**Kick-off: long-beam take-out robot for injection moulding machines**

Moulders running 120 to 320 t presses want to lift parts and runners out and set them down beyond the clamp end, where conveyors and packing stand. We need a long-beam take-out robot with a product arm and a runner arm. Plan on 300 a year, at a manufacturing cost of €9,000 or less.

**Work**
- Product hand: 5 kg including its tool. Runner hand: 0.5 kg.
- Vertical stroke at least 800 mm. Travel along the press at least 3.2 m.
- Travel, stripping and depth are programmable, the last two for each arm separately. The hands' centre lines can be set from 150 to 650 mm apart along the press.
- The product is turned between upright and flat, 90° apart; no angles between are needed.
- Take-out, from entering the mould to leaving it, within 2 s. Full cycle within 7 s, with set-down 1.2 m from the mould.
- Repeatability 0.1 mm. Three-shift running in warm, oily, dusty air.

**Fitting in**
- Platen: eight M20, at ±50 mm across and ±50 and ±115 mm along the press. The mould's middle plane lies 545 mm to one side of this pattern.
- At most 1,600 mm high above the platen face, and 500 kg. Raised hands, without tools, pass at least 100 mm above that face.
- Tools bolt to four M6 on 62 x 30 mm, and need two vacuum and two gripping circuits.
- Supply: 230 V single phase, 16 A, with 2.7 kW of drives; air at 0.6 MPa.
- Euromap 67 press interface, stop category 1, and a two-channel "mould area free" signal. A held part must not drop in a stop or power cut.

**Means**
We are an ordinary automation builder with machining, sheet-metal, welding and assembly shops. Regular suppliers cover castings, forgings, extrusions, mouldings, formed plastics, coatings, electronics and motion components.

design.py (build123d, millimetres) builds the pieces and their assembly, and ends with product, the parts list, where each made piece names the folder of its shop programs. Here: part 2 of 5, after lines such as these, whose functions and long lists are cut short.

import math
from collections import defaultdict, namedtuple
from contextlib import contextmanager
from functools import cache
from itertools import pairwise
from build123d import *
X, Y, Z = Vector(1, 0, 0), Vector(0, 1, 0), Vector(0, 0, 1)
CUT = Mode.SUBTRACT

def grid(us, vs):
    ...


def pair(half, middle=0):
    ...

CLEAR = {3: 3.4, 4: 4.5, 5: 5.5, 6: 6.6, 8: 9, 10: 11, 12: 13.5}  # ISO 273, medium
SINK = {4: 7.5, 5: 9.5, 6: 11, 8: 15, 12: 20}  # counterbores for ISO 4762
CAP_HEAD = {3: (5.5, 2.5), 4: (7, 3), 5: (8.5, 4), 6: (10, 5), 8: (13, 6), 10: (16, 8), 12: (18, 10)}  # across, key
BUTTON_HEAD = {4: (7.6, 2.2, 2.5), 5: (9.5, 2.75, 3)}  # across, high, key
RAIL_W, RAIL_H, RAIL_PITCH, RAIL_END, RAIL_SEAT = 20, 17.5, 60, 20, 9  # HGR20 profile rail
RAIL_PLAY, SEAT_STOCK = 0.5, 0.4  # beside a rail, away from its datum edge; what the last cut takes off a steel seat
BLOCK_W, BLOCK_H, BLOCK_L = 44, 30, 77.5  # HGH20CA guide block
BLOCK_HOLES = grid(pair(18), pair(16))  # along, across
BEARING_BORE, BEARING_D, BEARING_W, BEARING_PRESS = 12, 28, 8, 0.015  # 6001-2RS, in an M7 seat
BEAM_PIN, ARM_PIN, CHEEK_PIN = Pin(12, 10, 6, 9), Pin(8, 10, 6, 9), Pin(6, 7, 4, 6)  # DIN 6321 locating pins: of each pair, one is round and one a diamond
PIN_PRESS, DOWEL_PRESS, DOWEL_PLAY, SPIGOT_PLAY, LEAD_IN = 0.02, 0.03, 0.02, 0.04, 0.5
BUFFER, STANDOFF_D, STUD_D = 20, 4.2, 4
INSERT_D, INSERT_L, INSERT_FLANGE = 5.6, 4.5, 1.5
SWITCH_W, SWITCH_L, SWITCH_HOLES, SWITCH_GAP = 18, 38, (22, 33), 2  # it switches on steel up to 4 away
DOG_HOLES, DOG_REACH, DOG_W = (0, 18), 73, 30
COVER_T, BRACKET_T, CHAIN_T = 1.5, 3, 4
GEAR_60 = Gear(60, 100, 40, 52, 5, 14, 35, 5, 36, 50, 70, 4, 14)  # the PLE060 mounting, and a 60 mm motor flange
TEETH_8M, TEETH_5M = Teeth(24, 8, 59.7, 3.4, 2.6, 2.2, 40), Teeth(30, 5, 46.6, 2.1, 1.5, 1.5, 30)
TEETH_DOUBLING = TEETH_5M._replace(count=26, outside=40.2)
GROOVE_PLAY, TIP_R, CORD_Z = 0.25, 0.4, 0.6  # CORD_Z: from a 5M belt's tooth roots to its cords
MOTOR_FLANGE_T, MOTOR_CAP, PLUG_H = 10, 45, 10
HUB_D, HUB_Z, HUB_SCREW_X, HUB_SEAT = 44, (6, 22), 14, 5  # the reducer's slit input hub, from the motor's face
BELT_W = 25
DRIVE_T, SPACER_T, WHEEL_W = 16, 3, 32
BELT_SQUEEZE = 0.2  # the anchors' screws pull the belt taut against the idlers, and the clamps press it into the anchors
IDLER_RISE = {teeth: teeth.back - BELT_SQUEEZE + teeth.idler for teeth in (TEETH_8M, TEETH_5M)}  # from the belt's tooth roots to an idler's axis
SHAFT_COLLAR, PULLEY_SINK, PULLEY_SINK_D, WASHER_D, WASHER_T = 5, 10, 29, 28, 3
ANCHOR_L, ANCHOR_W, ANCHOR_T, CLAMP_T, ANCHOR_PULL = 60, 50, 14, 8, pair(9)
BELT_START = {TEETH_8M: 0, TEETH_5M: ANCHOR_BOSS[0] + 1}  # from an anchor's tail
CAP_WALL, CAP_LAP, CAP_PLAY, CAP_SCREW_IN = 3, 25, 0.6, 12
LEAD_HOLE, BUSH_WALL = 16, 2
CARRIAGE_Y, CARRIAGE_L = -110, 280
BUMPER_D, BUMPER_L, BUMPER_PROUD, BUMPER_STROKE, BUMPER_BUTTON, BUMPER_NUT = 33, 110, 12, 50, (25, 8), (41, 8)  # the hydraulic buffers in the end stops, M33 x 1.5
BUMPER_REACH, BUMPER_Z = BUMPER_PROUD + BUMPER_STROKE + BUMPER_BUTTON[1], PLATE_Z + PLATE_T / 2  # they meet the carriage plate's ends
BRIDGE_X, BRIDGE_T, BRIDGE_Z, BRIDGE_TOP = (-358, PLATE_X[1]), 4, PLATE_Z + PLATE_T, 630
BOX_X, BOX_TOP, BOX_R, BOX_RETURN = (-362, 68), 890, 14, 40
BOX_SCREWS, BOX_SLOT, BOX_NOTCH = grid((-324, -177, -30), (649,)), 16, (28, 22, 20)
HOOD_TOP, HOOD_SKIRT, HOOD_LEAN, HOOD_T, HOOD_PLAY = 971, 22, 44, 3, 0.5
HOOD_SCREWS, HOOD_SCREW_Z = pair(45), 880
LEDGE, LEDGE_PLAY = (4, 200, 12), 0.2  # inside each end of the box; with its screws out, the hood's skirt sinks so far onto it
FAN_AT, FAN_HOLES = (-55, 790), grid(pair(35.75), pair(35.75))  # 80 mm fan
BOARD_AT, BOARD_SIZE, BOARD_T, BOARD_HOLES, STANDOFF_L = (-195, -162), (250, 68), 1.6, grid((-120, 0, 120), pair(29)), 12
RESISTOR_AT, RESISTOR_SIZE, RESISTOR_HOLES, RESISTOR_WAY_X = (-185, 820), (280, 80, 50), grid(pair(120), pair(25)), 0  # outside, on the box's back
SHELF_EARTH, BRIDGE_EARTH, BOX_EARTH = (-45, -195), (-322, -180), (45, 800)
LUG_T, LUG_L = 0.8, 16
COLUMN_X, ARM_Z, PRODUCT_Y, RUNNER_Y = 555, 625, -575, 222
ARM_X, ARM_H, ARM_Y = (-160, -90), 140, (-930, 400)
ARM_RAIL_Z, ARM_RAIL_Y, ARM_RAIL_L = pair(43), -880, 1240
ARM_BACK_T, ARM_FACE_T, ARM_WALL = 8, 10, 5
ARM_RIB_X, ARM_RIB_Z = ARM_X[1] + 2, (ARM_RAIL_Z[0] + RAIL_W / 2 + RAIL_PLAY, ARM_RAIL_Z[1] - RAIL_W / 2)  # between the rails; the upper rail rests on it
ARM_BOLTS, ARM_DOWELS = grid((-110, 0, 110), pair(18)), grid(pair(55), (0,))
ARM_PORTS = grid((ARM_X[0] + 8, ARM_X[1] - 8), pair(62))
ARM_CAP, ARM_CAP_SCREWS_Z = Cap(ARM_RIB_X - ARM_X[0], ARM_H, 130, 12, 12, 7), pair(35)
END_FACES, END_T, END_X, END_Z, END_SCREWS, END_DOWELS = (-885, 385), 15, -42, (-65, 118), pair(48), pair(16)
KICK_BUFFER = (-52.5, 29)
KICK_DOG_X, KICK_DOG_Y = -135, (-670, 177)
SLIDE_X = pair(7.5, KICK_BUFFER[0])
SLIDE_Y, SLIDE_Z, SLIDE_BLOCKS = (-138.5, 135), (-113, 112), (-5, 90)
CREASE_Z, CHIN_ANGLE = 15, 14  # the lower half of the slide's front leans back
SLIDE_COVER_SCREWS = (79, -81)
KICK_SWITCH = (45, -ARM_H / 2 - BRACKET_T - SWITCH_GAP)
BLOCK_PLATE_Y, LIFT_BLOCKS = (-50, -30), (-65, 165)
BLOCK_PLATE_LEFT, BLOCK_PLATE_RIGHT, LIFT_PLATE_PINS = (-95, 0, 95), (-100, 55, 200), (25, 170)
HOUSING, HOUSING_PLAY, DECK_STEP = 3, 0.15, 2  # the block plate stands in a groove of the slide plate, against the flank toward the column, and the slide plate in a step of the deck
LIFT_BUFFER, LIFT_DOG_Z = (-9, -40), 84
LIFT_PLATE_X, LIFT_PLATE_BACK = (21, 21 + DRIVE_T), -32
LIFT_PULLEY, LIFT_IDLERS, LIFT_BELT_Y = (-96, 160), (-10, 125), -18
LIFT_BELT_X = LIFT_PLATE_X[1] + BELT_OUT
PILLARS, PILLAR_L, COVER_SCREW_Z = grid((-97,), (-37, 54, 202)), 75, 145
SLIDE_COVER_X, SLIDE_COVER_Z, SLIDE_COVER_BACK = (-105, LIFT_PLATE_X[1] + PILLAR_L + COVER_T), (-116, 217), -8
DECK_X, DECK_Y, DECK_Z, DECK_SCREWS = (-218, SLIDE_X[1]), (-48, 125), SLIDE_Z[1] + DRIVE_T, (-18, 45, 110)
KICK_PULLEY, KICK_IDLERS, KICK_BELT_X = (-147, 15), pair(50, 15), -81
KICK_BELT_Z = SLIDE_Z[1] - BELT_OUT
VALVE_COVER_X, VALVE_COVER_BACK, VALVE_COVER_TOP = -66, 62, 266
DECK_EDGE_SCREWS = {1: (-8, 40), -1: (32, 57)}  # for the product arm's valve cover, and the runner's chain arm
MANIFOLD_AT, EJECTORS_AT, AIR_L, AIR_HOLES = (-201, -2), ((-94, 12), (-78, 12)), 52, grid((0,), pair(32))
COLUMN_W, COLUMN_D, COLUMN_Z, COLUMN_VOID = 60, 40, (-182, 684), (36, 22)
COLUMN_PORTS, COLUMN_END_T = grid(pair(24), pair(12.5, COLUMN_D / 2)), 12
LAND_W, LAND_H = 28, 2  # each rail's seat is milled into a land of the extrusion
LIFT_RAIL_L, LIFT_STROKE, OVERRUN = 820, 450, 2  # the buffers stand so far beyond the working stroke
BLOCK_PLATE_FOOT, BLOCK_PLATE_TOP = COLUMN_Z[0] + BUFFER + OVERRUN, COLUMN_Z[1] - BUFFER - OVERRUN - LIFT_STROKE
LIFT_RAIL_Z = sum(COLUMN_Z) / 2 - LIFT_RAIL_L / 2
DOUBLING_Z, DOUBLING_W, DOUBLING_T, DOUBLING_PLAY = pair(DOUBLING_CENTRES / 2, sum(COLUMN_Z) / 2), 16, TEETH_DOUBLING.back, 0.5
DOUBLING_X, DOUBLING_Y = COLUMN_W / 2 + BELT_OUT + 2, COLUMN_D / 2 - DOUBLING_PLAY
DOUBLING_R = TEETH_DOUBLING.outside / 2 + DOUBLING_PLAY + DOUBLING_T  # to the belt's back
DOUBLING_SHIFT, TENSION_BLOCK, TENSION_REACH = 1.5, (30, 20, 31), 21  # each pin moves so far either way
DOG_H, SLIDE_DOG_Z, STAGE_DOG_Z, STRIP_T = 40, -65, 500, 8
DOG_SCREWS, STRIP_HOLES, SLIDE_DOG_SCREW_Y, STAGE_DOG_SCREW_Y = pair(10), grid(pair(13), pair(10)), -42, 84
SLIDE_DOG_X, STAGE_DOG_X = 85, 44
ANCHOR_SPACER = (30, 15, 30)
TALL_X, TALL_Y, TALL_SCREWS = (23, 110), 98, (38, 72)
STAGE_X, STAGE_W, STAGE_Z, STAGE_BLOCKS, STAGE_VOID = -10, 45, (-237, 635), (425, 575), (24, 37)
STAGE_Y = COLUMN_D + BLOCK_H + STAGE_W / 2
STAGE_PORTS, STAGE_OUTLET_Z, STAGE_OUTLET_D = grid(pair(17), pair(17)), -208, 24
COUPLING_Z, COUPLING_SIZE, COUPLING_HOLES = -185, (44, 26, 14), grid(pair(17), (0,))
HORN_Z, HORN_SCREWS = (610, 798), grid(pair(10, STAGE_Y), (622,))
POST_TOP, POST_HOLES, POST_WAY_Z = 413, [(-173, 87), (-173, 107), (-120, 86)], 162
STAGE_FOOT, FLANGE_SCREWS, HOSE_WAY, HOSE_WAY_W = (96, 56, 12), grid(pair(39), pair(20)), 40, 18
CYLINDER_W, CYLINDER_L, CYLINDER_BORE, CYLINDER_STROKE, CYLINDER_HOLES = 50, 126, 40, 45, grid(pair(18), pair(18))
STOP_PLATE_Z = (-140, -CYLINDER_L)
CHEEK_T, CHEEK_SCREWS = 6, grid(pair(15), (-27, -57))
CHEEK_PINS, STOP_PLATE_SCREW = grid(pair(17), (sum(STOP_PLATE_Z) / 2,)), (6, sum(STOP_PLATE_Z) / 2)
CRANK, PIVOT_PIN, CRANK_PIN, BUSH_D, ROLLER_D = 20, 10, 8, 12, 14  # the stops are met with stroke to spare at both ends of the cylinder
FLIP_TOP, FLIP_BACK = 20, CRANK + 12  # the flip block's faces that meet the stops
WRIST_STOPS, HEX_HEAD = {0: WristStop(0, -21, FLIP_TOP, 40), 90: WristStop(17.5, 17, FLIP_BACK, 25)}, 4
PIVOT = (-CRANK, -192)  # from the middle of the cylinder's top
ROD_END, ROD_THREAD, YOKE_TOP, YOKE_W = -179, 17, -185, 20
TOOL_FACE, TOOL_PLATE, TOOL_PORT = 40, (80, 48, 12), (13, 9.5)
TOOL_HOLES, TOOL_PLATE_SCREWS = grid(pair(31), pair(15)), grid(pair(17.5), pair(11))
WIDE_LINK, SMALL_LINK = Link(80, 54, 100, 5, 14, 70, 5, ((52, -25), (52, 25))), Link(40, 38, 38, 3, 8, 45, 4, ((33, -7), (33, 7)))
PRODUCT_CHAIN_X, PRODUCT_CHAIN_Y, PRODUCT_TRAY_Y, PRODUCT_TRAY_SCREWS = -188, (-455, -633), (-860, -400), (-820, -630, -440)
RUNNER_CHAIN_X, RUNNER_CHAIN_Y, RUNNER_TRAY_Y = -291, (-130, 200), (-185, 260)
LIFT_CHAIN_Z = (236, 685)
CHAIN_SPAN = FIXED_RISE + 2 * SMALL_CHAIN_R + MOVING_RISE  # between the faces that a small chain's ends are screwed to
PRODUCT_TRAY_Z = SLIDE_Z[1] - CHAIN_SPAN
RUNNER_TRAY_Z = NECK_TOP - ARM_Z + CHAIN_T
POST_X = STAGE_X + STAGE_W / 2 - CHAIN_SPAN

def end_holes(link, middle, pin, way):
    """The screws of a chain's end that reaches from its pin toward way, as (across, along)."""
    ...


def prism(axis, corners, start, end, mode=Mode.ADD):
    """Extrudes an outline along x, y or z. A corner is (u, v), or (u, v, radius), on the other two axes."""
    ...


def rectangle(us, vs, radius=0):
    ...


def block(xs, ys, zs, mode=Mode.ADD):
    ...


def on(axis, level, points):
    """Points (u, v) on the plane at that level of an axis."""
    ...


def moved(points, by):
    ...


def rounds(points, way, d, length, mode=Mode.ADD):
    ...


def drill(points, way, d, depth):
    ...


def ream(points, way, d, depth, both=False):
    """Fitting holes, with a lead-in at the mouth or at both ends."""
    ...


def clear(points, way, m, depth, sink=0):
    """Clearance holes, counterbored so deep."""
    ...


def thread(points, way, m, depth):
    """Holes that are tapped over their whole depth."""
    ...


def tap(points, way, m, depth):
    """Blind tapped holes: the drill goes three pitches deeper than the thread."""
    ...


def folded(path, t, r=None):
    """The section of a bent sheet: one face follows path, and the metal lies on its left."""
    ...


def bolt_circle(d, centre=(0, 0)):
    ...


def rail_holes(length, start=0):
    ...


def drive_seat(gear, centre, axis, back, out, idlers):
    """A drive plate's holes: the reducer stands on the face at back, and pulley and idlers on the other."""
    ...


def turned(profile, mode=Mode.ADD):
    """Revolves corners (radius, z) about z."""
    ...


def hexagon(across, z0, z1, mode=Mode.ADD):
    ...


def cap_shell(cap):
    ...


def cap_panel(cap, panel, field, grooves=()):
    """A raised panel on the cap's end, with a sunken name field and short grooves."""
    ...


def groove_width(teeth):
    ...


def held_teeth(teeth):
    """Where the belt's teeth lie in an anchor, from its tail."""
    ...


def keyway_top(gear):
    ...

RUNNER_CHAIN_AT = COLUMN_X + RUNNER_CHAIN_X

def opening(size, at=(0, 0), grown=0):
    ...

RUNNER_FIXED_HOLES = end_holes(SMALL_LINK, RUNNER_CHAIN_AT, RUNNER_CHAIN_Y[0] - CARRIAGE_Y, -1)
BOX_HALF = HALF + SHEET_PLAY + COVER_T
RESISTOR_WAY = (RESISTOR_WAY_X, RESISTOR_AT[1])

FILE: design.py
@cache
def make_box_wall(back):
    """The control box is two channels, butt welded and ground."""
    way, seam = (1 if back else -1), BOX_RETURN - BOX_HALF
    path = [(BOX_X[1], seam), (BOX_X[1], way * BOX_HALF), (BOX_X[0], way * BOX_HALF), (BOX_X[0], seam)]
    with BuildPart() as part:
        prism("z", folded(path[::way], COVER_T, BOX_R - COVER_T), BRIDGE_TOP, BOX_TOP)
        clear(on("y", way * BOX_HALF, BOX_SCREWS), Y * -way, 4, COVER_T)
        if back:
            clear(on("x", BOX_X[0], grid(HOOD_SCREWS, (HOOD_SCREW_Z,))), X, 4, BOX_X[1] - BOX_X[0])
            drill(on("y", BOX_HALF, [BOX_EARTH]), -Y, STUD_D, COVER_T)
            clear(on("y", BOX_HALF, moved(RESISTOR_HOLES, RESISTOR_AT)), -Y, 4, COVER_T)
            drill(on("y", BOX_HALF, [RESISTOR_WAY]), -Y, LEAD_HOLE, COVER_T)
            fan_y, fan_z = FAN_AT[0] - CARRIAGE_Y, FAN_AT[1]
            clear(on("x", BOX_X[0], moved(FAN_HOLES, (fan_y, fan_z))), X, 4, COVER_T)
            with BuildSketch(Plane.YZ.offset(BOX_X[0])):  # fan grille
                with Locations((fan_y, fan_z)), GridLocations(0, 9, 1, 7):
                    SlotOverall(56, 5)
            extrude(amount=COVER_T, mode=CUT)
            with BuildSketch(Plane.XZ.offset(-BOX_HALF)):  # air inlet
                with Locations((sum(BOX_X) / 2, 730)), GridLocations(18, 0, 16, 1):
                    SlotOverall(70, 5, rotation=90)
            extrude(amount=COVER_T, mode=CUT)
        else:
            wide, deep, high = BOX_NOTCH
            block((BOX_X[1] - wide, BOX_X[1]), (-BOX_HALF, deep - BOX_HALF), (BRIDGE_TOP, BRIDGE_TOP + high), CUT)
            with BuildSketch(Plane.XZ.offset(BOX_HALF - COVER_T)):
                with Locations(BOX_SCREWS[-1]):
                    SlotOverall(BOX_SLOT, CLEAR[4])
            extrude(amount=COVER_T, mode=CUT)
    return part.part


@cache
def make_hood_ledge():
    """The hood's skirt stands on its top, z = 0"""
    thick, length, high = LEDGE
    with BuildPart() as part:
        block((0, thick), pair(length / 2), (-high, 0))
    return part.part


@cache
def hood_body(wall, skirt=HOOD_SKIRT):
    """The hood's outside, or its forming tool so far inside that. z = 0 is the rim of the control box."""
    wide, deep, high = BOX_X[1] - BOX_X[0] - 2 * (COVER_T + HOOD_PLAY), 2 * (BOX_HALF - COVER_T - HOOD_PLAY), HOOD_TOP - BOX_TOP
    rows = [(-skirt, 1.4 * (HOOD_SKIRT - skirt) / (HOOD_SKIRT + 4)), (4, 1.4), (high - wall, HOOD_LEAN * (1 - wall / high))]
    with BuildPart() as body:
        for z, lean in rows:
            inset = lean + wall * (1.14 if z > 4 else 1)
            with BuildSketch(Plane.XY.offset(z - (wall / 4 if z == 4 else 0))):
                Rectangle(wide - 2 * inset, deep - 2 * inset)
        loft(ruled=True)
        fillet([e for e in body.edges() if e.bounding_box().size.Z > 1], BOX_R - wall)
        fillet(body.edges().group_by(Axis.Z)[-1], 10 - wall)
    return body.part


@cache
def make_hood():
    with BuildPart() as part:
        add(hood_body(0))
        add(hood_body(HOOD_T), mode=CUT)
        drill(on("x", BOX_X[0], grid(HOOD_SCREWS, (HOOD_SCREW_Z - BOX_TOP,))), X, INSERT_D, -2 * BOX_X[0])
    return part.part


@cache
def make_relay_board():
    with BuildPart() as part:
        block(pair(BOARD_SIZE[0] / 2), pair(BOARD_SIZE[1] / 2), (0, BOARD_T))
        drill(on("z", 0, BOARD_HOLES), Z, 3.2, BOARD_T)
    return part.part


# ================================================================ cross arm
ARM_RAIL_HOLES = grid(rail_holes(ARM_RAIL_L, ARM_RAIL_Y), ARM_RAIL_Z)
END_MIDDLES = (END_FACES[0] - END_T / 2, END_FACES[1] + END_T / 2)
PRODUCT_TRAY_HOLES = grid(PRODUCT_TRAY_SCREWS, (PRODUCT_TRAY_Z + 14,))
KICK_DOG_SCREWS = grid([KICK_DOG_X + s for s in DOG_HOLES], KICK_DOG_Y)
ARM_CAP_SCREW_Y = ARM_Y[0] + CAP_SCREW_IN


def arm_section(stock=0.0):
    """The extrusion's outline, with stock on the rails' seats and datum edge, and its void; the corners are filled for the end plate's screws."""
    left, right, top = ARM_X[0] + ARM_BACK_T, ARM_X[1] - ARM_FACE_T, ARM_H / 2 - ARM_WALL
    upper = [(right, top - 12, 3), (right - 9, top, 3), (left + 10, top, 3), (left, top - 12, 3)]
    seat, low, high = ARM_X[1] + stock, ARM_RIB_Z[0], ARM_RIB_Z[1] + stock
    outline = rectangle((ARM_X[0], seat), pair(ARM_H / 2), 8 + stock)
    outline[2:2] = [(seat, low, 0), (ARM_RIB_X, low, 0), (ARM_RIB_X, high, 0), (seat, high, 0)]
    return outline, upper + [(x, -z, r) for x, z, r in upper[::-1]]


@cache
def make_cross_arm():
    """Both rails' seats and the upper one's datum edge are milled in one holding."""
    outline, void = arm_section()
    bolts, rib_t = moved(ARM_BOLTS, (CARRIAGE_Y, 0)), ARM_RIB_X - ARM_X[1] + ARM_FACE_T
    with BuildPart() as part:
        prism("y", outline, *ARM_Y)
        prism("y", void, *ARM_Y, CUT)
        thread(on("x", ARM_X[1], ARM_RAIL_HOLES), -X, 5, ARM_FACE_T)
        thread(on("x", ARM_X[1], grid(END_MIDDLES, END_SCREWS)), -X, 6, ARM_FACE_T)
        ream(on("x", ARM_RIB_X, grid(END_MIDDLES, END_DOWELS)), -X, ARM_PIN.shank - PIN_PRESS, rib_t)
        drill(on("x", ARM_RIB_X, bolts), -X, 18, rib_t)
        clear(on("x", ARM_X[0], bolts), X, 10, ARM_BACK_T)
        ream(on("x", ARM_X[0], moved(ARM_DOWELS, (CARRIAGE_Y, 0))), X, ARM_PIN.head + DOWEL_PLAY, ARM_BACK_T)
        thread(on("x", ARM_X[0], PRODUCT_TRAY_HOLES + grid((ARM_CAP_SCREW_Y,), ARM_CAP_SCREWS_Z)), X, 5, ARM_BACK_T + 2)
        thread(on("z", -ARM_H / 2, KICK_DOG_SCREWS), Z, 4, ARM_WALL)
        tap(on("y", ARM_Y[1], ARM_PORTS), -Y, 5, 12)
    return part.part


@cache
def make_arm_end_plate():
    with BuildPart() as part:
        prism("y", rectangle(ARM_X, pair(ARM_H / 2), 8), 0, BRACKET_T)
        clear(on("y", 0, ARM_PORTS), Y, 5, BRACKET_T)
    return part.part


@cache
def make_arm_cap(drilled=True):
    with BuildPart() as part:
        cap_shell(ARM_CAP)
        cap_panel(ARM_CAP, (38, 116), (26, 100, 0, 0))
        if drilled:
            drill(on("x", -ARM_CAP.wide / 2, grid(ARM_CAP_SCREWS_Z, (CAP_LAP - CAP_SCREW_IN,))), -X, CLEAR[5], 2 * CAP_WALL)
    return part.part


KICK_PULLS = grid((KICK_BELT_X - CORD_Z,), [KICK_BELT_Z + s for s in ANCHOR_PULL])


@cache
def make_end_bracket():
    """It stands on the rails' seats, astride the rib."""
    relief, astride = ARM_X[1] + 5, ARM_RIB_Z[1] + 5
    foot = [(ARM_X[1], astride), (relief, astride, 4), (relief, -astride, 4), (ARM_X[1], -astride)]
    with BuildPart() as part:
        prism("y", [(ARM_X[1], END_Z[0]), (END_X, END_Z[0], 3), (END_X, 72, 6), (-62, END_Z[1], 3), (ARM_X[1], END_Z[1], 3), *foot], *pair(END_T / 2))
        thread(on("y", -END_T / 2, [KICK_BUFFER]), Y, 6, END_T)
        clear(on("y", -END_T / 2, KICK_PULLS), Y, 6, END_T)
        clear(on("x", END_X, grid((0,), END_SCREWS)), -X, 6, END_X - ARM_X[1])
        ream(on("x", relief, grid((0,), END_DOWELS)), X, ARM_PIN.head + DOWEL_PLAY, ARM_PIN.high)
    return part.part


@cache
def make_switch_dog():
    """The steel vane that passes a home switch, from its first screw"""
    with BuildPart() as part:
        prism("z", rectangle((-8, DOG_REACH), pair(DOG_W / 2), 2), -BRACKET_T, 0)
        clear(on("z", 0, grid(DOG_HOLES, (0,))), -Z, 4, BRACKET_T)
    return part.part


PRODUCT_FIXED_HOLES = end_holes(SMALL_LINK, PRODUCT_CHAIN_X, PRODUCT_CHAIN_Y[0], 1)


@cache
def make_product_tray():
    with BuildPart() as part:
        under = PRODUCT_TRAY_Z - CHAIN_T
        prism("y", folded([(PRODUCT_CHAIN_X - 22, under), (ARM_X[0], under), (ARM_X[0], PRODUCT_TRAY_Z + 24)], CHAIN_T), *PRODUCT_TRAY_Y)
        clear(on("x", ARM_X[0], PRODUCT_TRAY_HOLES), -X, 5, CHAIN_T)
        thread(on("z", PRODUCT_TRAY_Z, PRODUCT_FIXED_HOLES), -Z, SMALL_LINK.screw, CHAIN_T)
    return part.part


@cache
def make_runner_tray():
    xs, ys = pair(29, RUNNER_CHAIN_AT), [y - CARRIAGE_Y for y in RUNNER_TRAY_Y]
    with BuildPart() as part:
        prism("y", folded([(xs[0], 24), (xs[0], 0), (xs[1], 0), (xs[1], 24)], CHAIN_T), *ys)
        thread(on("z", 0, RUNNER_FIXED_HOLES), Z, SMALL_LINK.screw, CHAIN_T)
    return part.part


RUNNER_MOVING_HOLES = end_holes(SMALL_LINK, RUNNER_CHAIN_X, RUNNER_CHAIN_Y[1] - RUNNER_Y, -1)
DECK_EDGE_Z = DECK_Z - DRIVE_T / 2


@cache
def make_chain_arm():
    """Holds the moving end of the runner slide's chain"""
    top, ys = RUNNER_TRAY_Z + CHAIN_SPAN, [-y for y in DECK_EDGE_SCREWS[-1]]
    with BuildPart() as part:
        prism("y", folded([(DECK_X[0], SLIDE_Z[1]), (DECK_X[0], top + CHAIN_T), (RUNNER_CHAIN_X - 21, top + CHAIN_T)], CHAIN_T), ys[0] + 9, ys[1] - 9)
        clear(on("x", DECK_X[0], grid(ys, (DECK_EDGE_Z,))), -X, 4, CHAIN_T)
        thread(on("z", top, RUNNER_MOVING_HOLES), Z, SMALL_LINK.screw, CHAIN_T)
    return part.part


# ================================================================ slides; hand is 1 for the product arm and -1 for its mirror image
CHIN = math.tan(math.radians(CHIN_ANGLE))
CHIN_IN = Vector(0, 1, CHIN).normalized()
BLOCK_PLATE_MIDDLE = sum(BLOCK_PLATE_Y) / 2
SLIDE_BLOCK_HOLES = [(y + along, z + across) for y, z in grid(SLIDE_BLOCKS, ARM_RAIL_Z) for along, across in BLOCK_HOLES]
LIFT_BLOCK_HOLES = [(across, z + along) for z in LIFT_BLOCKS for along, across in BLOCK_HOLES]
LIFT_IDLER_Y = LIFT_BELT_Y - IDLER_RISE[TEETH_5M]
KICK_IDLER_X = KICK_BELT_X - IDLER_RISE[TEETH_5M]
KICK_SWITCH_HOLES = [(KICK_SWITCH[0], KICK_SWITCH[1] - s) for s in SWITCH_HOLES]
LIFT_SWITCH_X = STAGE_X - STAGE_W / 2 - BRACKET_T - SWITCH_GAP  # it sees the second stage come up
LIFT_SWITCH_HOLES = [(LIFT_SWITCH_X - s, STAGE_Y) for s in SWITCH_HOLES]
SLIDE_DOG_HOLES = [(SLIDE_DOG_SCREW_Y, SLIDE_DOG_Z + s) for s in DOG_SCREWS]


def front(z):
    """Where the slide's front lies at that height, inside its cover."""
    return SLIDE_Y[0] + CHIN * max(0, CREASE_Z - z)


def handed(hand):
    if hand < 0:
        mirror(about=Plane.XZ, mode=Mode.REPLACE)


def cover_screws():
    """The screws of the slide cover's front: where each enters its plate, and its way in."""
    upper, lower = SLIDE_COVER_SCREWS
    return [(Vector(KICK_BUFFER[0], front(upper), upper), Y), (Vector(KICK_BUFFER[0], front(lower), lower), CHIN_IN), (Vector(sum(LIFT_PLATE_X) / 2, SLIDE_Y[0], COVER_SCREW_Z), Y)]


@cache
def make_slide_plate(hand):
    low, high = SLIDE_Z[0], SLIDE_Z[1] + DECK_STEP
    with BuildPart() as part:
        prism("x", [(front(low), low), (SLIDE_Y[1], low, 6), (SLIDE_Y[1], high), (SLIDE_Y[0], high), (SLIDE_Y[0], CREASE_Z, 3)], *SLIDE_X)
        block((SLIDE_X[1] - HOUSING, SLIDE_X[1]), (BLOCK_PLATE_Y[0] - HOUSING_PLAY, BLOCK_PLATE_Y[1]), (low, high), CUT)
        clear(on("x", SLIDE_X[0], SLIDE_BLOCK_HOLES), X, 5, 15)
        clear(on("x", SLIDE_X[0], grid((BLOCK_PLATE_MIDDLE,), BLOCK_PLATE_LEFT)), X, 6, 15)
        thread(on("x", SLIDE_X[0], KICK_SWITCH_HOLES), X, 3, 15)
        tap(on("z", high, grid(KICK_BUFFER[:1], DECK_SCREWS)), -Z, 6, 18)
        tap(on("y", SLIDE_Y[1], [KICK_BUFFER]), -Y, 6, 12)
        for point, way in cover_screws()[:2]:
            tap([point], way, 4, 10)
        handed(hand)
    return part.part


@cache
def make_block_plate():
    left, right, low, toe = SLIDE_X[1] - HOUSING, LIFT_PLATE_X[0], SLIDE_Z[0], pair(11, LIFT_BUFFER[0])
    with BuildPart() as part:
        prism("y", [(left, low), (toe[0], low, 8), (toe[0], BLOCK_PLATE_FOOT), (toe[1], BLOCK_PLATE_FOOT), (toe[1], low, 8), (right, low), (right, BLOCK_PLATE_TOP), (left, BLOCK_PLATE_TOP)], *BLOCK_PLATE_Y)
        clear(on("y", BLOCK_PLATE_Y[0], LIFT_BLOCK_HOLES), Y, 5, 20)
        tap(on("x", left, grid((BLOCK_PLATE_MIDDLE,), BLOCK_PLATE_LEFT)), X, 6, 20)
        tap(on("x", right, grid((BLOCK_PLATE_MIDDLE,), BLOCK_PLATE_RIGHT)), -X, 6, 16)
        ream(on("x", right, grid((BLOCK_PLATE_MIDDLE,), LIFT_PLATE_PINS)), -X, ARM_PIN.head + DOWEL_PLAY, ARM_PIN.high + 2)
        drill(on("y", BLOCK_PLATE_Y[0], grid((right + 13.5,), LIFT_IDLERS)), Y, 30, 20)  # room for the tips of the idlers' pins
    return part.part


@cache
def make_lift_plate(gear, hand):
    low = SLIDE_Z[0]
    with BuildPart() as part:
        prism("x", [(front(low), low), (LIFT_PLATE_BACK, low), (LIFT_PLATE_BACK, BLOCK_PLATE_TOP), (SLIDE_Y[0], BLOCK_PLATE_TOP, 3), (SLIDE_Y[0], CREASE_Z, 3)], *LIFT_PLATE_X)
        drive_seat(gear, LIFT_PULLEY, "x", LIFT_PLATE_X[0], X, grid((LIFT_IDLER_Y,), LIFT_IDLERS))
        clear(on("x", LIFT_PLATE_X[0], grid((BLOCK_PLATE_MIDDLE,), BLOCK_PLATE_RIGHT)), X, 6, DRIVE_T)
        ream(on("x", LIFT_PLATE_X[0], grid((BLOCK_PLATE_MIDDLE,), LIFT_PLATE_PINS)), X, ARM_PIN.shank - PIN_PRESS, DRIVE_T)
        thread(on("x", LIFT_PLATE_X[0], SLIDE_DOG_HOLES), X, 6, DRIVE_T)
        thread(on("x", LIFT_PLATE_X[0], PILLARS), X, 5, DRIVE_T)
        point, way = cover_screws()[2]
        tap([point], way, 4, 10)
        handed(hand)
    return part.part


PRODUCT_MOVING_HOLES = end_holes(SMALL_LINK, PRODUCT_CHAIN_X, PRODUCT_CHAIN_Y[1] - PRODUCT_Y, 1)


@cache
def make_deck(hand):
    (left, right), (near, far), notch = DECK_X, DECK_Y, DECK_X[1] - HOUSING - 1  # clear of the block plate
    outline = [(left, near, 3), (notch, near, 3), (notch, BLOCK_PLATE_Y[1] + 2, 8), (right, BLOCK_PLATE_Y[1] + 9, 3), (right, far, 3), (left, far, 3)]
    with BuildPart() as part:
        prism("z", outline, SLIDE_Z[1], DECK_Z)
        block(SLIDE_X, DECK_Y, (SLIDE_Z[1], SLIDE_Z[1] + DECK_STEP), CUT)
        drive_seat(GEAR_60, KICK_PULLEY, "z", DECK_Z, -Z, grid((KICK_IDLER_X,), KICK_IDLERS))
        clear(on("z", DECK_Z, grid(KICK_BUFFER[:1], DECK_SCREWS)), -Z, 6, DRIVE_T)
        thread(on("z", DECK_Z, POST_HOLES), -Z, 5, DRIVE_T)
        tap(on("z", DECK_Z, LIFT_SWITCH_HOLES), -Z, 3, 9)
        thread(on("z", DECK_Z, moved(AIR_HOLES, MANIFOLD_AT)), -Z, 4, DRIVE_T)
        if hand > 0:
            thread(on("z", DECK_Z, PRODUCT_MOVING_HOLES + [p for at in EJECTORS_AT for p in moved(AIR_HOLES, at)]), -Z, 4, DRIVE_T)
        tap(on("x", DECK_X[0], grid(DECK_EDGE_SCREWS[hand], (DECK_EDGE_Z,))), X, 4, 11)
        handed(hand)
    return part.part


@cache
def make_slide_cover(hand):
    (left, right), (low, high), t = SLIDE_COVER_X, SLIDE_COVER_Z, COVER_T
    face, edge, relief = SLIDE_Y[0] - t, SLIDE_X[0] + 0.5, 2 * t + 2
    crease = CREASE_Z - t * math.tan(math.radians(CHIN_ANGLE / 2))
    chin = (face + CHIN * (crease - low), low)
    with BuildPart() as part:
        prism("x", folded([(BLOCK_PLATE_Y[0] - 6, high), (face, high), (face, crease), chin], t), left, right - relief)
        block((left, edge), (face - 1, 0), (low - 5, END_Z[1] + 2), CUT)  # the corner is left open so far up, for the belt's anchor
        prism("z", folded([(0, face), (right, face), (right, SLIDE_COVER_BACK)], t), crease + relief, high - relief)
        prism("x", [(face + relief, crease + relief), (chin[0] + relief, low), (SLIDE_COVER_BACK, low), (SLIDE_COVER_BACK, crease + relief)], right - t, right)
        drill(on("y", face, [KICK_BUFFER]), Y, BUFFER + 2, t)
        for point, way in cover_screws():
            clear([point + way], -way, 4, 4)
        clear(on("x", right, PILLARS), -X, 5, t)
        handed(hand)
    return part.part


@cache
def make_valve_cover():
    """Its front stands on the deck; open at the back for hoses and leads"""
    t, top = COVER_T, VALVE_COVER_TOP
    xs, ys = (DECK_X[0] - t, VALVE_COVER_X), (DECK_Y[0] + 3, VALVE_COVER_BACK)
    with BuildPart() as part:
        prism("x", folded([(ys[1], DECK_Z + 105), (ys[1], top), (ys[0], top), (ys[0], DECK_Z)], t), xs[0] + 2 * t + 0.5, xs[1] - 2 * t - 0.5)
        prism("y", folded([(xs[1], DECK_Z + 72), (xs[1], top), (xs[0], top), (xs[0], SLIDE_Z[1] + 1)], t), ys[0] + 2 * t + 0.5, ys[1] - 2 * t - 0.5)
        prism("z", rectangle((KICK_PULLEY[0] - 32 - PLUG_H, KICK_PULLEY[0] + 32), pair(32, KICK_PULLEY[1]), 3), top - t, top, CUT)
        clear(on("x", xs[0], grid(DECK_EDGE_SCREWS[1], (DECK_EDGE_Z,))), X, 4, t)
    return part.part


CHAIN_SIDE = STAGE_Y - SMALL_LINK.wide / 2 - BRACKET_T
LIFT_FIXED_HOLES = end_holes(SMALL_LINK, STAGE_Y, LIFT_CHAIN_Z[0], -1)
LIFT_MOVING_HOLES = end_holes(SMALL_LINK, STAGE_Y, LIFT_CHAIN_Z[1], -1)


@cache
def make_chain_post(hand):
    """An angle with a foot under each leg."""
    t = CHAIN_T
    back, face, ankle = POST_X - t, CHAIN_SIDE - t, DECK_Z + 12
    with BuildPart() as part:
        prism("z", folded([(back, STAGE_Y + 23), (back, face), (back + 54, face)], t), ankle, POST_TOP)
        prism("y", [(back + 54, DECK_Z + 140), (back + 18, POST_TOP), (back + 54, POST_TOP)], face, CHAIN_SIDE, CUT)
        prism("y", folded([(back - 31, DECK_Z), (POST_X, DECK_Z), (POST_X, ankle)], t), CHAIN_SIDE + 7, STAGE_Y + 23)
        prism("x", folded([(face, ankle), (face, DECK_Z), (face + 28, DECK_Z)], t), back + 14, back + 54)
        prism("x", rectangle(pair(10, STAGE_Y), pair(14, POST_WAY_Z), 6), back, POST_X, CUT)
        clear(on("z", DECK_Z, POST_HOLES), Z, 5, t)
        thread(on("x", POST_X, LIFT_FIXED_HOLES), -X, SMALL_LINK.screw, t)
        handed(hand)
    return part.part


@cache
def make_chain_horn(hand):
    t = CHAIN_T
    back, face, root = STAGE_X + STAGE_W / 2 + t, CHAIN_SIDE - t, STAGE_Z[1] + 3
    with BuildPart() as part:
        prism("z", folded([(back - 30, face), (back, face), (back, STAGE_Y + 20)], t), root, HORN_Z[1])
        prism("y", [(back - 30, COLUMN_Z[1]), (back - 19, HORN_Z[1]), (back - 30, HORN_Z[1])], face, CHAIN_SIDE, CUT)
        block((back - t, back), (CHAIN_SIDE + 4, STAGE_Y + 20), (HORN_Z[0], root))
        clear(on("x", back, HORN_SCREWS), -X, 5, t)
        thread(on("x", back, LIFT_MOVING_HOLES), -X, SMALL_LINK.screw, t)
        handed(hand)
    return part.part


# ================================================================ telescopes
LIFT_RAIL_HOLES = rail_holes(LIFT_RAIL_L, LIFT_RAIL_Z)
LIFT_PULLS = [(LIFT_BELT_X + s, LIFT_BELT_Y - CORD_Z) for s in ANCHOR_PULL]
STAGE_BLOCK_HOLES = [(STAGE_X + across, z + along) for z in STAGE_BLOCKS for along, across in BLOCK_HOLES]
STAGE_DOG_HOLES = [(STAGE_DOG_SCREW_Y, STAGE_DOG_Z + s) for s in DOG_SCREWS]
STAGE_LEFT, STAGE_SIDE = pair(STAGE_W / 2, STAGE_X)
STAGE_BACK, TENSION_SCREW = STAGE_Y + STAGE_W / 2, [(0, COLUMN_D / 2)]
LIFT_DOG_HOLES = [(STAGE_Y, LIFT_DOG_Z + s) for s in DOG_HOLES]
TALL_Z = (COLUMN_Z[0] - COLUMN_END_T, COLUMN_Z[1] + COLUMN_END_T)
TALL_HOLES = grid(TALL_SCREWS, (TALL_Z[0] + COLUMN_END_T / 2, TALL_Z[1] - COLUMN_END_T / 2))


def column_section():
    """The extrusion's outline, with a land for each rail, and its void."""
    def land(x, y, out):
        near, far = x + out * LAND_W / 2, x - out * LAND_W / 2
        return [(near, y, 0), (near, y + out * LAND_H, 0), (far, y + out * LAND_H, 0), (far, y, 0)]

    a, b, c, d = rectangle(pair(COLUMN_W / 2), (0, COLUMN_D), 2)
    return [a, *land(0, 0, -1), b, c, *land(STAGE_X, COLUMN_D, 1), d], rectangle(pair(COLUMN_VOID[0] / 2), pair(COLUMN_VOID[1] / 2, COLUMN_D / 2), 3)

@cache
def make_column():
    outline, void = column_section()
    wall = (COLUMN_D - COLUMN_VOID[1]) / 2
    with BuildPart() as part:
        prism("z", outline, *COLUMN_Z)
        prism("z", void, *COLUMN_Z, CUT)
        for x, ys in ((0, (-LAND_H, 0)), (STAGE_X, (COLUMN_D, COLUMN_D + LAND_H))):  # each rail is pushed against its seat's left edge
            block((x - RAIL_W / 2, x + RAIL_W / 2 + RAIL_PLAY), ys, COLUMN_Z, CUT)
        thread(on("y", 0, grid((0,), LIFT_RAIL_HOLES)), Y, 5, wall)
        thread(on("y", COLUMN_D, grid((STAGE_X,), LIFT_RAIL_HOLES)), -Y, 5, wall)
        drill(on("x", -COLUMN_W / 2, grid((COLUMN_D / 2,), DOUBLING_Z)), X, BEARING_BORE + 2 * DOUBLING_SHIFT, COLUMN_W)
        for z, way in zip(COLUMN_Z, (Z, -Z)):
            tap(on("z", z, COLUMN_PORTS), way, 6, 15)
    return part.part


@cache
def make_column_end():
    ear, tip, nose, right = (LIFT_BUFFER[0] - 11, LIFT_BUFFER[0] + 22), LIFT_BUFFER[1] - 11, LIFT_BELT_Y - CLAMP_T, TALL_X[1] - COVER_T
    outline = [(ear[0], tip, 8), (ear[1], tip, 8), (ear[1], nose, 6), (right, nose, 3), (right, TALL_Y, 3), (TALL_X[0], TALL_Y), (TALL_X[0], COLUMN_D, 6), (-COLUMN_W / 2 - 1, COLUMN_D), (-COLUMN_W / 2 - 1, -2, 6), (ear[0], -26, 6)]
    with BuildPart() as part:
        prism("z", outline, 0, COLUMN_END_T)
        clear(on("z", 0, COLUMN_PORTS + LIFT_PULLS + TENSION_SCREW), Z, 6, COLUMN_END_T)
        thread(on("z", 0, [LIFT_BUFFER]), Z, 6, COLUMN_END_T)
        tap(on("y", TALL_Y, grid(TALL_SCREWS, (COLUMN_END_T / 2,))), -Y, 4, 10)
    return part.part


@cache
def make_anchor_spacer():
    """Under the runner's column, on the screws of the lift belt's lower anchor."""
    w, d, h = ANCHOR_SPACER
    with BuildPart() as part:
        block(pair(w / 2), pair(d / 2), (0, h))
        clear(on("z", 0, grid(ANCHOR_PULL, (0,))), Z, 6, h)
    return part.part


@cache
def make_tension_block():
    """Lies in the column about a doubling pulley's pin; a screw in the column's end draws it toward -z"""
    w, d, h = TENSION_BLOCK
    with BuildPart() as part:
        block(pair(w / 2), pair(d / 2), (-TENSION_REACH, h - TENSION_REACH))
        drill([(-w / 2, 0, 0)], X, BEARING_BORE + 0.2, w)
        thread([(0, 0, -TENSION_REACH)], Z, 6, TENSION_REACH)
    return part.part


@cache
def make_tall_cover():
    with BuildPart() as part:
        prism("z", folded([(TALL_X[1], 0), (TALL_X[1], TALL_Y + COVER_T), (TALL_X[0], TALL_Y + COVER_T)], COVER_T), *TALL_Z)
        clear(on("y", TALL_Y, TALL_HOLES), Y, 4, COVER_T)
    return part.part


def stage_section():
    return rectangle(pair(STAGE_W / 2, STAGE_X), pair(STAGE_W / 2, STAGE_Y), 2), rectangle(pair(STAGE_VOID[0] / 2, STAGE_X), pair(STAGE_VOID[1] / 2, STAGE_Y), 3)


@cache
def make_second_stage(hand):
    outline, void = stage_section()
    wall = (STAGE_W - STAGE_VOID[0]) / 2
    with BuildPart() as part:
        prism("z", outline, *STAGE_Z)
        prism("z", void, *STAGE_Z, CUT)
        clear(on("y", STAGE_Y - STAGE_W / 2, STAGE_BLOCK_HOLES), Y, 5, STAGE_W)
        thread(on("x", STAGE_SIDE, STAGE_DOG_HOLES), -X, 6, wall)
        thread(on("x", STAGE_SIDE, HORN_SCREWS), -X, 5, wall)
        thread(on("x", STAGE_LEFT, LIFT_DOG_HOLES), X, 4, wall)
        drill(on("x", STAGE_SIDE, [(STAGE_Y, STAGE_OUTLET_Z)]), -X, STAGE_OUTLET_D, wall)
        if hand > 0:
            drill(on("y", STAGE_BACK, [(STAGE_X, COUPLING_Z)]), -Y, 17, (STAGE_W - STAGE_VOID[1]) / 2)
            tap(on("y", STAGE_BACK, moved(COUPLING_HOLES, (STAGE_X, COUPLING_Z))), -Y, 4, 9)
        tap(on("z", STAGE_Z[0], moved(STAGE_PORTS, (STAGE_X, STAGE_Y))), Z, 5, 15)
        handed(hand)
    return part.part


@cache
def make_slide_dog():
    """Reaches round the lift's belt to the front strand of the doubling belt"""
    left, right, face, ys = COLUMN_W / 2 + 2, SLIDE_DOG_X, DOUBLING_Y - DOUBLING_R, pair(8, SLIDE_DOG_SCREW_Y)
    outline = [(LIFT_PLATE_X[1], ys[0]), (right, ys[0], 2), (right, face, 2), (left, face), (left, -12), (right - 11, -12, 6), (right - 11, ys[1], 6), (LIFT_PLATE_X[1], ys[1])]
    with BuildPart() as part:
        prism("z", outline, *pair(DOG_H / 2))
        clear(on("x", right, grid((SLIDE_DOG_SCREW_Y,), DOG_SCREWS)), -X, 6, right - LIFT_PLATE_X[1])
        thread(on("y", face, moved(STRIP_HOLES, (DOUBLING_X, 0))), -Y, 4, face + 12)
    return part.part


@cache
def make_stage_dog():
    """Reaches from the second stage to the back strand of the doubling belt"""
    left, right, face, ys = COLUMN_W / 2 + 2, DOUBLING_X + 19, DOUBLING_Y + DOUBLING_R, pair(11, STAGE_DOG_SCREW_Y)
    outline = [(STAGE_SIDE, ys[0]), (left, ys[0], 6), (left, face), (right, face), (right, 58, 2), (STAGE_DOG_X, 58, 6), (STAGE_DOG_X, ys[1], 2), (STAGE_SIDE, ys[1])]
    with BuildPart() as part:
        prism("z", outline, *pair(DOG_H / 2))
        clear(on("x", STAGE_DOG_X, grid((STAGE_DOG_SCREW_Y,), DOG_SCREWS)), -X, 6, STAGE_DOG_X - STAGE_SIDE)
        tap(on("y", face, moved(STRIP_HOLES, (DOUBLING_X, 0))), Y, 4, 11)
    return part.part


@cache
def make_dog_strip():
    """Its grooves take six of the doubling belt's teeth."""
    teeth = TEETH_DOUBLING
    with BuildPart() as part:
        block(pair(DOG_H / 2 - 3), pair(18), (0, STRIP_T))
        block(pair(DOG_H / 2), pair(DOUBLING_W / 2 + 1.5), (0, DOUBLING_T - BELT_SQUEEZE), CUT)
        with BuildSketch() as grooves:
            with GridLocations(teeth.pitch, 0, 6, 1):
                SlotCenterToCenter(DOUBLING_W - 1, groove_width(teeth), rotation=90)
        extrude(grooves.sketch, DOUBLING_T + teeth.depth, mode=CUT)
        clear(on("z", 0, [(along, across) for across, along in STRIP_HOLES]), Z, 4, STRIP_T)
    return part.part


# ================================================================ wrist and gripper, from the second stage's middle
def hose_way(z0, z1):
    prism("z", rectangle((HOSE_WAY - HOSE_WAY_W / 2, 2 * HOSE_WAY), pair(HOSE_WAY_W / 2), 8), z0, z1, CUT)


@cache
def make_stage_foot():
    w, d, t = STAGE_FOOT
    with BuildPart() as part:
        prism("z", rectangle(pair(w / 2), pair(d / 2), 3), 0, t)
        clear(on("z", 0, STAGE_PORTS), Z, 5, t, 6)
        clear(on("z", 0, FLANGE_SCREWS), Z, 5, t)
        hose_way(0, t)
    return part.part


@cache
def make_flange(wide, t, holes, m):
    with BuildPart() as part:
        prism("z", rectangle(pair(wide / 2), pair(STAGE_FOOT[1] / 2), 3), -t, 0)
        clear(on("z", 0, holes), -Z, m, t, t - 8)
        thread(on("z", 0, FLANGE_SCREWS), -Z, 5, t)
        hose_way(-t, 0)
    return part.part


@cache
def make_cheek():
    """Both cheeks are pinned to the stop plate, which lines their bushes up. The leg leaves room for a spanner at the rear stop"""
    half, (py, pz), low = CYLINDER_W / 2, PIVOT, STOP_PLATE_Z[0]
    leg = [(py + 5, low, 6), (py + 5, pz + 24, 6), (py + 18, pz + 12, 10), (py + 18, pz - 18, 14), (py - 18, pz - 18, 16), (py - 18, low, 20), (-half, low + 26, 20)]
    with BuildPart() as part:
        prism("x", [(-half, 0), (half, 0), (half, low, 3), *leg], 0, CHEEK_T)
        clear(on("x", 0, [*CHEEK_SCREWS, STOP_PLATE_SCREW]), X, 5, CHEEK_T)
        ream(on("x", 0, CHEEK_PINS), X, CHEEK_PIN.head + DOWEL_PLAY, CHEEK_T, both=True)
        ream(on("x", 0, [PIVOT]), X, BUSH_D, CHEEK_T, both=True)  # H7
    return part.part


WRIST_STOP_HOLES = [(stop.x, PIVOT[0] + stop.y) for stop in WRIST_STOPS.values()]


@cache
def make_stop_plate():
    """Under the cylinder, between the cheeks. The air holds the flip block against one of its two bolts, which are set for 0 and 90 degrees"""
    half, (low, high), tip = CYLINDER_W / 2, STOP_PLATE_Z, WRIST_STOP_HOLES[0][1] - 9
    with BuildPart() as part:
        prism("z", [(-half, half), (-half, -half), (-9, -half, 6), (-9, tip, 6), (9, tip, 6), (9, -half, 6), (half, -half), (half, half)], low, high)
        drill([(0, 0, low)], Z, ROD_D + 4, high - low)
        thread(on("z", low, WRIST_STOP_HOLES), Z, 6, high - low)
        for way in (X, -X):
            ream(on("x", -way.X * half, CHEEK_PINS), way, CHEEK_PIN.shank - PIN_PRESS, CHEEK_PIN.length + 2)
            tap(on("x", -way.X * half, [STOP_PLATE_SCREW]), way, 5, 11.5)
    return part.part


FLIP_FACE, FLIP_W = TOOL_PLATE[2] - TOOL_FACE, CYLINDER_W - 0.6


@cache
def make_flip_block():
    """About its pivot; the yoke pulls on the crank pin's roller in its fork."""
    with BuildPart() as part:
        prism("x", [(FLIP_FACE, FLIP_TOP), (10, FLIP_TOP, 10), (FLIP_BACK, -10, 10), (FLIP_BACK, -FLIP_BACK, 11), (8, -FLIP_BACK, 8), (-4, -FLIP_TOP, 8), (FLIP_FACE, -FLIP_TOP)], *pair(FLIP_W / 2))
        block(pair(YOKE_W / 2 + 0.2), (FLIP_FACE + 12, 40), pair(40), CUT)
        ream(on("x", -FLIP_W / 2, [(0, 0)]), X, PIVOT_PIN - DOWEL_PRESS, FLIP_W, both=True)
        ream(on("x", -FLIP_W / 2, [(CRANK, -CRANK)]), X, CRANK_PIN - DOWEL_PRESS, FLIP_W, both=True)
        tap(on("y", FLIP_FACE, TOOL_PLATE_SCREWS), Y, 5, 12)
    return part.part


@cache
def make_tool_plate():
    """Its face, z = 0, takes the suction tool on four M6; the fitting under it feeds the blind port in its middle."""
    w, h, t = TOOL_PLATE
    with BuildPart() as part:
        prism("z", rectangle(pair(w / 2), pair(h / 2), 2), -t, 0)
        clear(on("z", 0, TOOL_PLATE_SCREWS), -Z, 5, t, 6)
        thread(on("z", 0, TOOL_HOLES), -Z, 6, t)
        drill([(0, 0, 0)], -Z, *TOOL_PORT)
        thread([(0, -h / 2, -t / 2)], Y, 6, h / 2)
    return part.part


@cache
def make_yoke():
    """From its top; it is set along the piston rod until both stops are met before the piston's, and locked by a nut"""
    slot_z, swing = PIVOT[1] - CRANK - YOKE_TOP, CRANK * (math.sqrt(2) - 1)
    with BuildPart() as part:
        prism("x", [(-10, 0), (10, 0), (22, slot_z + 12, 6), (22, slot_z - 14, 8), (-14, slot_z - 14, 8), (-14, slot_z + 12, 6)], *pair(YOKE_W / 2))
        with BuildSketch(Plane.YZ):
            with Locations((swing / 2, slot_z)):
                SlotCenterToCenter(swing + 1, ROLLER_D + 0.05)
        extrude(amount=YOKE_W, both=True, mode=CUT)
        tap([(0, 0, 0)], -Z, 10, 12)
    return part.part


# ================================================================ bought pieces
@cache
def make_screw(m, length):
    across, key = CAP_HEAD[m]
    with BuildPart() as part:
        turned([(0, -length), (m / 2, -length), (m / 2, 0), (across / 2, 0), (across / 2, m), (0, m)])
        hexagon(key, 0.45 * m, m, CUT)
    return part.part


@cache
def make_button_screw(m, length):
    across, high, key = BUTTON_HEAD[m]
    with BuildPart() as part:
        turned([(0, -length), (m / 2, -length), (m / 2, 0), (across / 2, 0), (across / 2, 0.15 * high), (0.43 * across, 0.5 * high), (0.23 * across, high), (0, high)])
        hexagon(key, 0.4 * high, high, CUT)
    return part.part


@cache
def make_hood_insert():
    """Its nose, z = 0, bears on the box's wall, and its flange lies inside the hood; the knurl is left off"""
    with BuildPart() as part:
        rounds([(0, 0, 0)], -Z, INSERT_D, INSERT_L)
        rounds([(0, 0, -INSERT_L)], -Z, 8, INSERT_FLANGE)
        thread([(0, 0, 0)], -Z, 4, INSERT_L + INSERT_FLANGE)
    return part.part


@cache
def make_nut(m, across, high):
    with BuildPart() as part:
        hexagon(across, 0, high)
        drill([(0, 0, 0)], Z, m, high)
    return part.part


@cache
def make_dowel(d, length):
    with BuildPart() as part:
        turned([(0, 0), (0.4 * d, 0), (d / 2, d / 10), (d / 2, length - d / 10), (0.4 * d, length), (0, length)])
    return part.part


@cache
def make_locating_pin(pin, diamond):
    """Its shoulder is z = 0. The diamond is relieved along x, toward its round fellow."""
    head, shank = pin.head / 2, pin.shank / 2
    with BuildPart() as part:
        turned([(0, 0), (head, 0), (head, 0.7 * pin.high), (head - 0.08 * pin.high, pin.high), (0, pin.high)])
        if diamond:
            prism("z", [(0.8 * head, 0), (0.25 * head, head), (-0.25 * head, head), (-0.8 * head, 0), (-0.25 * head, -head), (0.25 * head, -head)], 0, pin.high, Mode.INTERSECT)
        turned([(0, 0), (shank, 0), (shank, LEAD_IN - pin.length), (shank - LEAD_IN, -pin.length), (0, -pin.length)])
    return part.part


@cache
def make_hex_bolt(length):
    with BuildPart() as part:
        hexagon(10, 0, HEX_HEAD)
        rounds([(0, 0, 0)], -Z, 6, length)
    return part.part


@cache
def make_shoulder_screw(length):
    """ISO 7379, with a shoulder of 12 and an M10 thread."""
    with BuildPart() as part:
        turned([(0, -length - 16), (5, -length - 16), (5, -length), (5.99, -length), (5.99, 0), (9, 0), (9, 9), (0, 9)])
        hexagon(6, 4, 9, CUT)
    return part.part


@cache
def make_pillar():
    with BuildPart() as part:
        hexagon(8, 0, PILLAR_L)
        rounds([(0, 0, 0)], -Z, 5, 8)
        thread([(0, 0, PILLAR_L)], -Z, 5, 12)
    return part.part


@cache
def make_buffer():
    with BuildPart() as part:
        turned([(0, -10), (3, -10), (3, 0), (BUFFER / 2, 0), (BUFFER / 2, BUFFER - 2), (BUFFER / 2 - 2, BUFFER), (0, BUFFER)])
    return part.part


@cache
def make_bumper():
    """A hydraulic buffer, drawn out; the face of its stop is z = 0."""
    button_d, button_t = BUMPER_BUTTON
    with BuildPart() as part:
        rounds([(0, 0, BUMPER_PROUD)], -Z, BUMPER_D, BUMPER_L)
        rounds([(0, 0, BUMPER_PROUD)], Z, 10, BUMPER_STROKE)
        rounds([(0, 0, BUMPER_REACH)], -Z, button_d, button_t)
    return part.part


@cache
def make_tie_mount():
    with BuildPart() as part:
        block(pair(11), pair(5), (0, 9))
        block(pair(3), pair(5), (5.5, 7.5), CUT)
        thread([(0, 0, 0)], Z, 4, 6)
    return part.part


@cache
def make_fitting():
    with BuildPart() as part:
        hexagon(10, 0, 4)
        turned([(1.5, -6), (3, -6), (3, 0), (5, 0), (5, 13), (3, 13), (3, 2), (1.5, 2)])
        drill([(0, 0, -6)], Z, 3, 12)
        drill([(0, 0, 2)], Z, 6, 12)
    return part.part


@cache
def make_tool_coupling():
    """Its tubes enter through z = 0; the tool's hoses plug into the four sockets that look along -y."""
    w, h, t = COUPLING_SIZE
    with BuildPart() as part:
        prism("z", rectangle(pair(w / 2), pair(h / 2), 2), 0, t)
        sockets = on("y", -h / 2, grid((*pair(5), *pair(15)), (t / 2,)))
        rounds(sockets, -Y, 9, 5)
        drill(sockets, -Y, 4, 5)
        clear(on("z", 0, COUPLING_HOLES), Z, 4, t)
    return part.part


@cache
def make_blanking_plug():
    with BuildPart() as part:
        turned([(0, -BRIDGE_T), (7, -BRIDGE_T), (7, 0), (11, 0), (10, 3), (0, 4)])
    return part.part


@cache
def make_grommet(hole):
    """Grommets and plugs are drawn without the lip behind the sheet"""
    r = hole / 2
    with BuildPart() as part:
        turned([(r - BUSH_WALL, -BRIDGE_T), (r, -BRIDGE_T), (r, 0), (r + BUSH_WALL, 0), (r + BUSH_WALL, BUSH_WALL), (r - BUSH_WALL, BUSH_WALL)])
    return part.part


@cache
def make_edge_grommet(size):
    with BuildPart() as part:
        prism("z", opening(size), -BRIDGE_T, 0)
        prism("z", opening(size, grown=BUSH_WALL), 0, BUSH_WALL)
        prism("z", opening(size, grown=-BUSH_WALL), -BRIDGE_T, BUSH_WALL, CUT)
    return part.part


@cache
def make_earth_lug():
    with BuildPart() as part:
        prism("z", rectangle((-4, 10), pair(4), 3), 0, LUG_T)
        rounds([(9, 0, 2)], X, 4, LUG_L - 9)
        drill([(0, 0, 0)], Z, 4.3, LUG_T)
    return part.part


def rail_section(play=0.0):
    right = [(RAIL_W / 2 + play, 0), (RAIL_W / 2 + play, 6), (7 + play, 9), (7 + play, 11), (RAIL_W / 2 + play, 14), (RAIL_W / 2 + play, RAIL_H + play)]
    return right + [(-y, z) for y, z in right[::-1]]


@cache
def make_rail(length):
    holes = on("z", RAIL_H, grid(rail_holes(length), (0,)))
    with BuildPart() as part:
        prism("x", rail_section(), 0, length)
        drill(holes, -Z, 6, RAIL_H)
        drill(holes, -Z, 9.5, RAIL_H - RAIL_SEAT)
    return part.part


@cache
def make_guide_block():
    with BuildPart() as part:
        block(pair(25), pair(BLOCK_W / 2), (4.6, BLOCK_H))
        block(pair(BLOCK_L / 2), pair(BLOCK_W / 2 - 0.5), (5, BLOCK_H - 1))
        prism("x", rail_section(0.04), *pair(BLOCK_L), CUT)
        thread(on("z", BLOCK_H, BLOCK_HOLES), -Z, 5, 8)
    return part.part


@cache
def make_motor(gear, length):
    """A servo motor's stator, housing and encoder cap; its flange is z = 0, and its plugs stand toward +x."""
    half, notch = gear.size / 2, gear.motor_circle / math.sqrt(8) - 5.5
    corners = [(a * u, b * v) for a, b in ((1, 1), (-1, 1), (-1, -1), (1, -1)) for u, v in [(half, notch), (notch, notch), (notch, half)][::a * b]]
    with BuildPart() as part:
        prism("z", rectangle(pair(half), pair(half), 5), -MOTOR_FLANGE_T, 0)
        prism("z", corners, MOTOR_CAP - length, -MOTOR_FLANGE_T)
        prism("z", [(u * 0.98, v * 0.98) for u, v in corners], -length, MOTOR_CAP - length)
        rounds([(0, 0, 0)], Z, gear.motor_spigot, 3)
        for z in plug_heights(length):
            prism("x", rectangle(pair(13), pair(14, z), 4), half - 2, half + PLUG_H)
        clear(on("z", 0, bolt_circle(gear.motor_circle)), -Z, gear.motor_screw, MOTOR_FLANGE_T)
        drill([(0, 0, 3)], -Z, gear.motor_shaft + 0.1, 20)
        drill([(0, 0, -12)], -Z, 30, length - MOTOR_CAP)
    return part.part


def plug_heights(length):
    """The power plug and the encoder plug."""
    return (MOTOR_CAP + 28 - length, 22 - length)


@cache
def make_rotor(gear, length):
    with BuildPart() as part:
        rounds([(0, 0, -12.1)], -Z, 29.9, length - MOTOR_CAP - 0.2)
        rounds([(0, 0, -12.1)], Z, gear.motor_shaft, 42.1)
    return part.part


def hub_screw(gear):
    return Vector(HUB_SCREW_X, HUB_SEAT, sum(HUB_Z) / 2 - gear.length)


@cache
def make_reducer(gear):
    """A planetary reducer's case; its face is z = 0."""
    with BuildPart() as part:
        rounds([(0, 0, 0)], -Z, gear.size, gear.length - 35)
        prism("z", rectangle(pair(gear.size / 2), pair(gear.size / 2), 5), -gear.length, 35 - gear.length)
        rounds([(0, 0, 0)], Z, gear.spigot, 3)
        drill([(0, 0, -gear.length)], Z, gear.motor_spigot + SPIGOT_PLAY, 3.5)
        drill([(0, 0, -gear.length)], Z, 34, gear.length - 14)
        drill([(0, 0, -gear.length)], Z, HUB_D + 2, HUB_Z[1] + 1)
        drill([hub_screw(gear)], Y, 8, gear.size)
        drill([(0, 0, 3)], -Z, gear.shaft + 4.1, 20)
        drill(on("z", 0, bolt_circle(gear.circle)), -Z, gear.screw, 12)
        drill(on("z", -gear.length, bolt_circle(gear.motor_circle)), Z, gear.motor_screw, 12)
    return part.part


@cache
def make_reducer_output(gear):
    with BuildPart() as part:
        rounds([(0, 0, -14.1)], -Z, 33.9, 20)
        rounds([(0, 0, -14.1)], Z, gear.shaft + 4, 14.1 + SHAFT_COLLAR)
        rounds([(0, 0, 0)], Z, gear.shaft, gear.reach)
        block((0, keyway_top(gear) - 0.3), pair(gear.key / 2), (SHAFT_COLLAR + 3, gear.reach - 2))
        drill([(0, 0, gear.reach)], -Z, gear.screw, 19)
    return part.part


@cache
def make_reducer_input(gear):
    with BuildPart() as part:
        rounds([(0, 0, -34.3)], -Z, 33.9, gear.length - 34.3 - HUB_Z[1])
        rounds([(0, 0, HUB_Z[0] - gear.length)], Z, HUB_D, HUB_Z[1] - HUB_Z[0])
        drill([(0, 0, -gear.length)], Z, gear.motor_shaft, 32)
        block((0, HUB_D), pair(0.75), (-gear.length, 32 - gear.length), CUT)
        drill([hub_screw(gear)], Y, SINK[4], HUB_D)
        clear([hub_screw(gear)], -Y, 4, HUB_SEAT)
        thread([hub_screw(gear)], -Y, 4, HUB_D)
    return part.part


@cache
def make_belt(length, teeth):
    """The straight run along x, between its anchors' tails: the tooth roots are z = 0, and its back looks up; teeth only in the anchors"""
    with BuildPart() as part:
        with BuildSketch(Plane.XZ):
            with Locations([(x, 0) for s in held_teeth(teeth) for x in (s, length - s)]):
                SlotOverall(2 * teeth.depth, 2 * teeth.radius, rotation=90)
        extrude(amount=BELT_W / 2, both=True)
        block((0, length), pair(BELT_W), (0, teeth.depth), CUT)
        block((BELT_START[teeth], length - BELT_START[teeth]), pair(BELT_W / 2), (0, teeth.back))
    return part.part
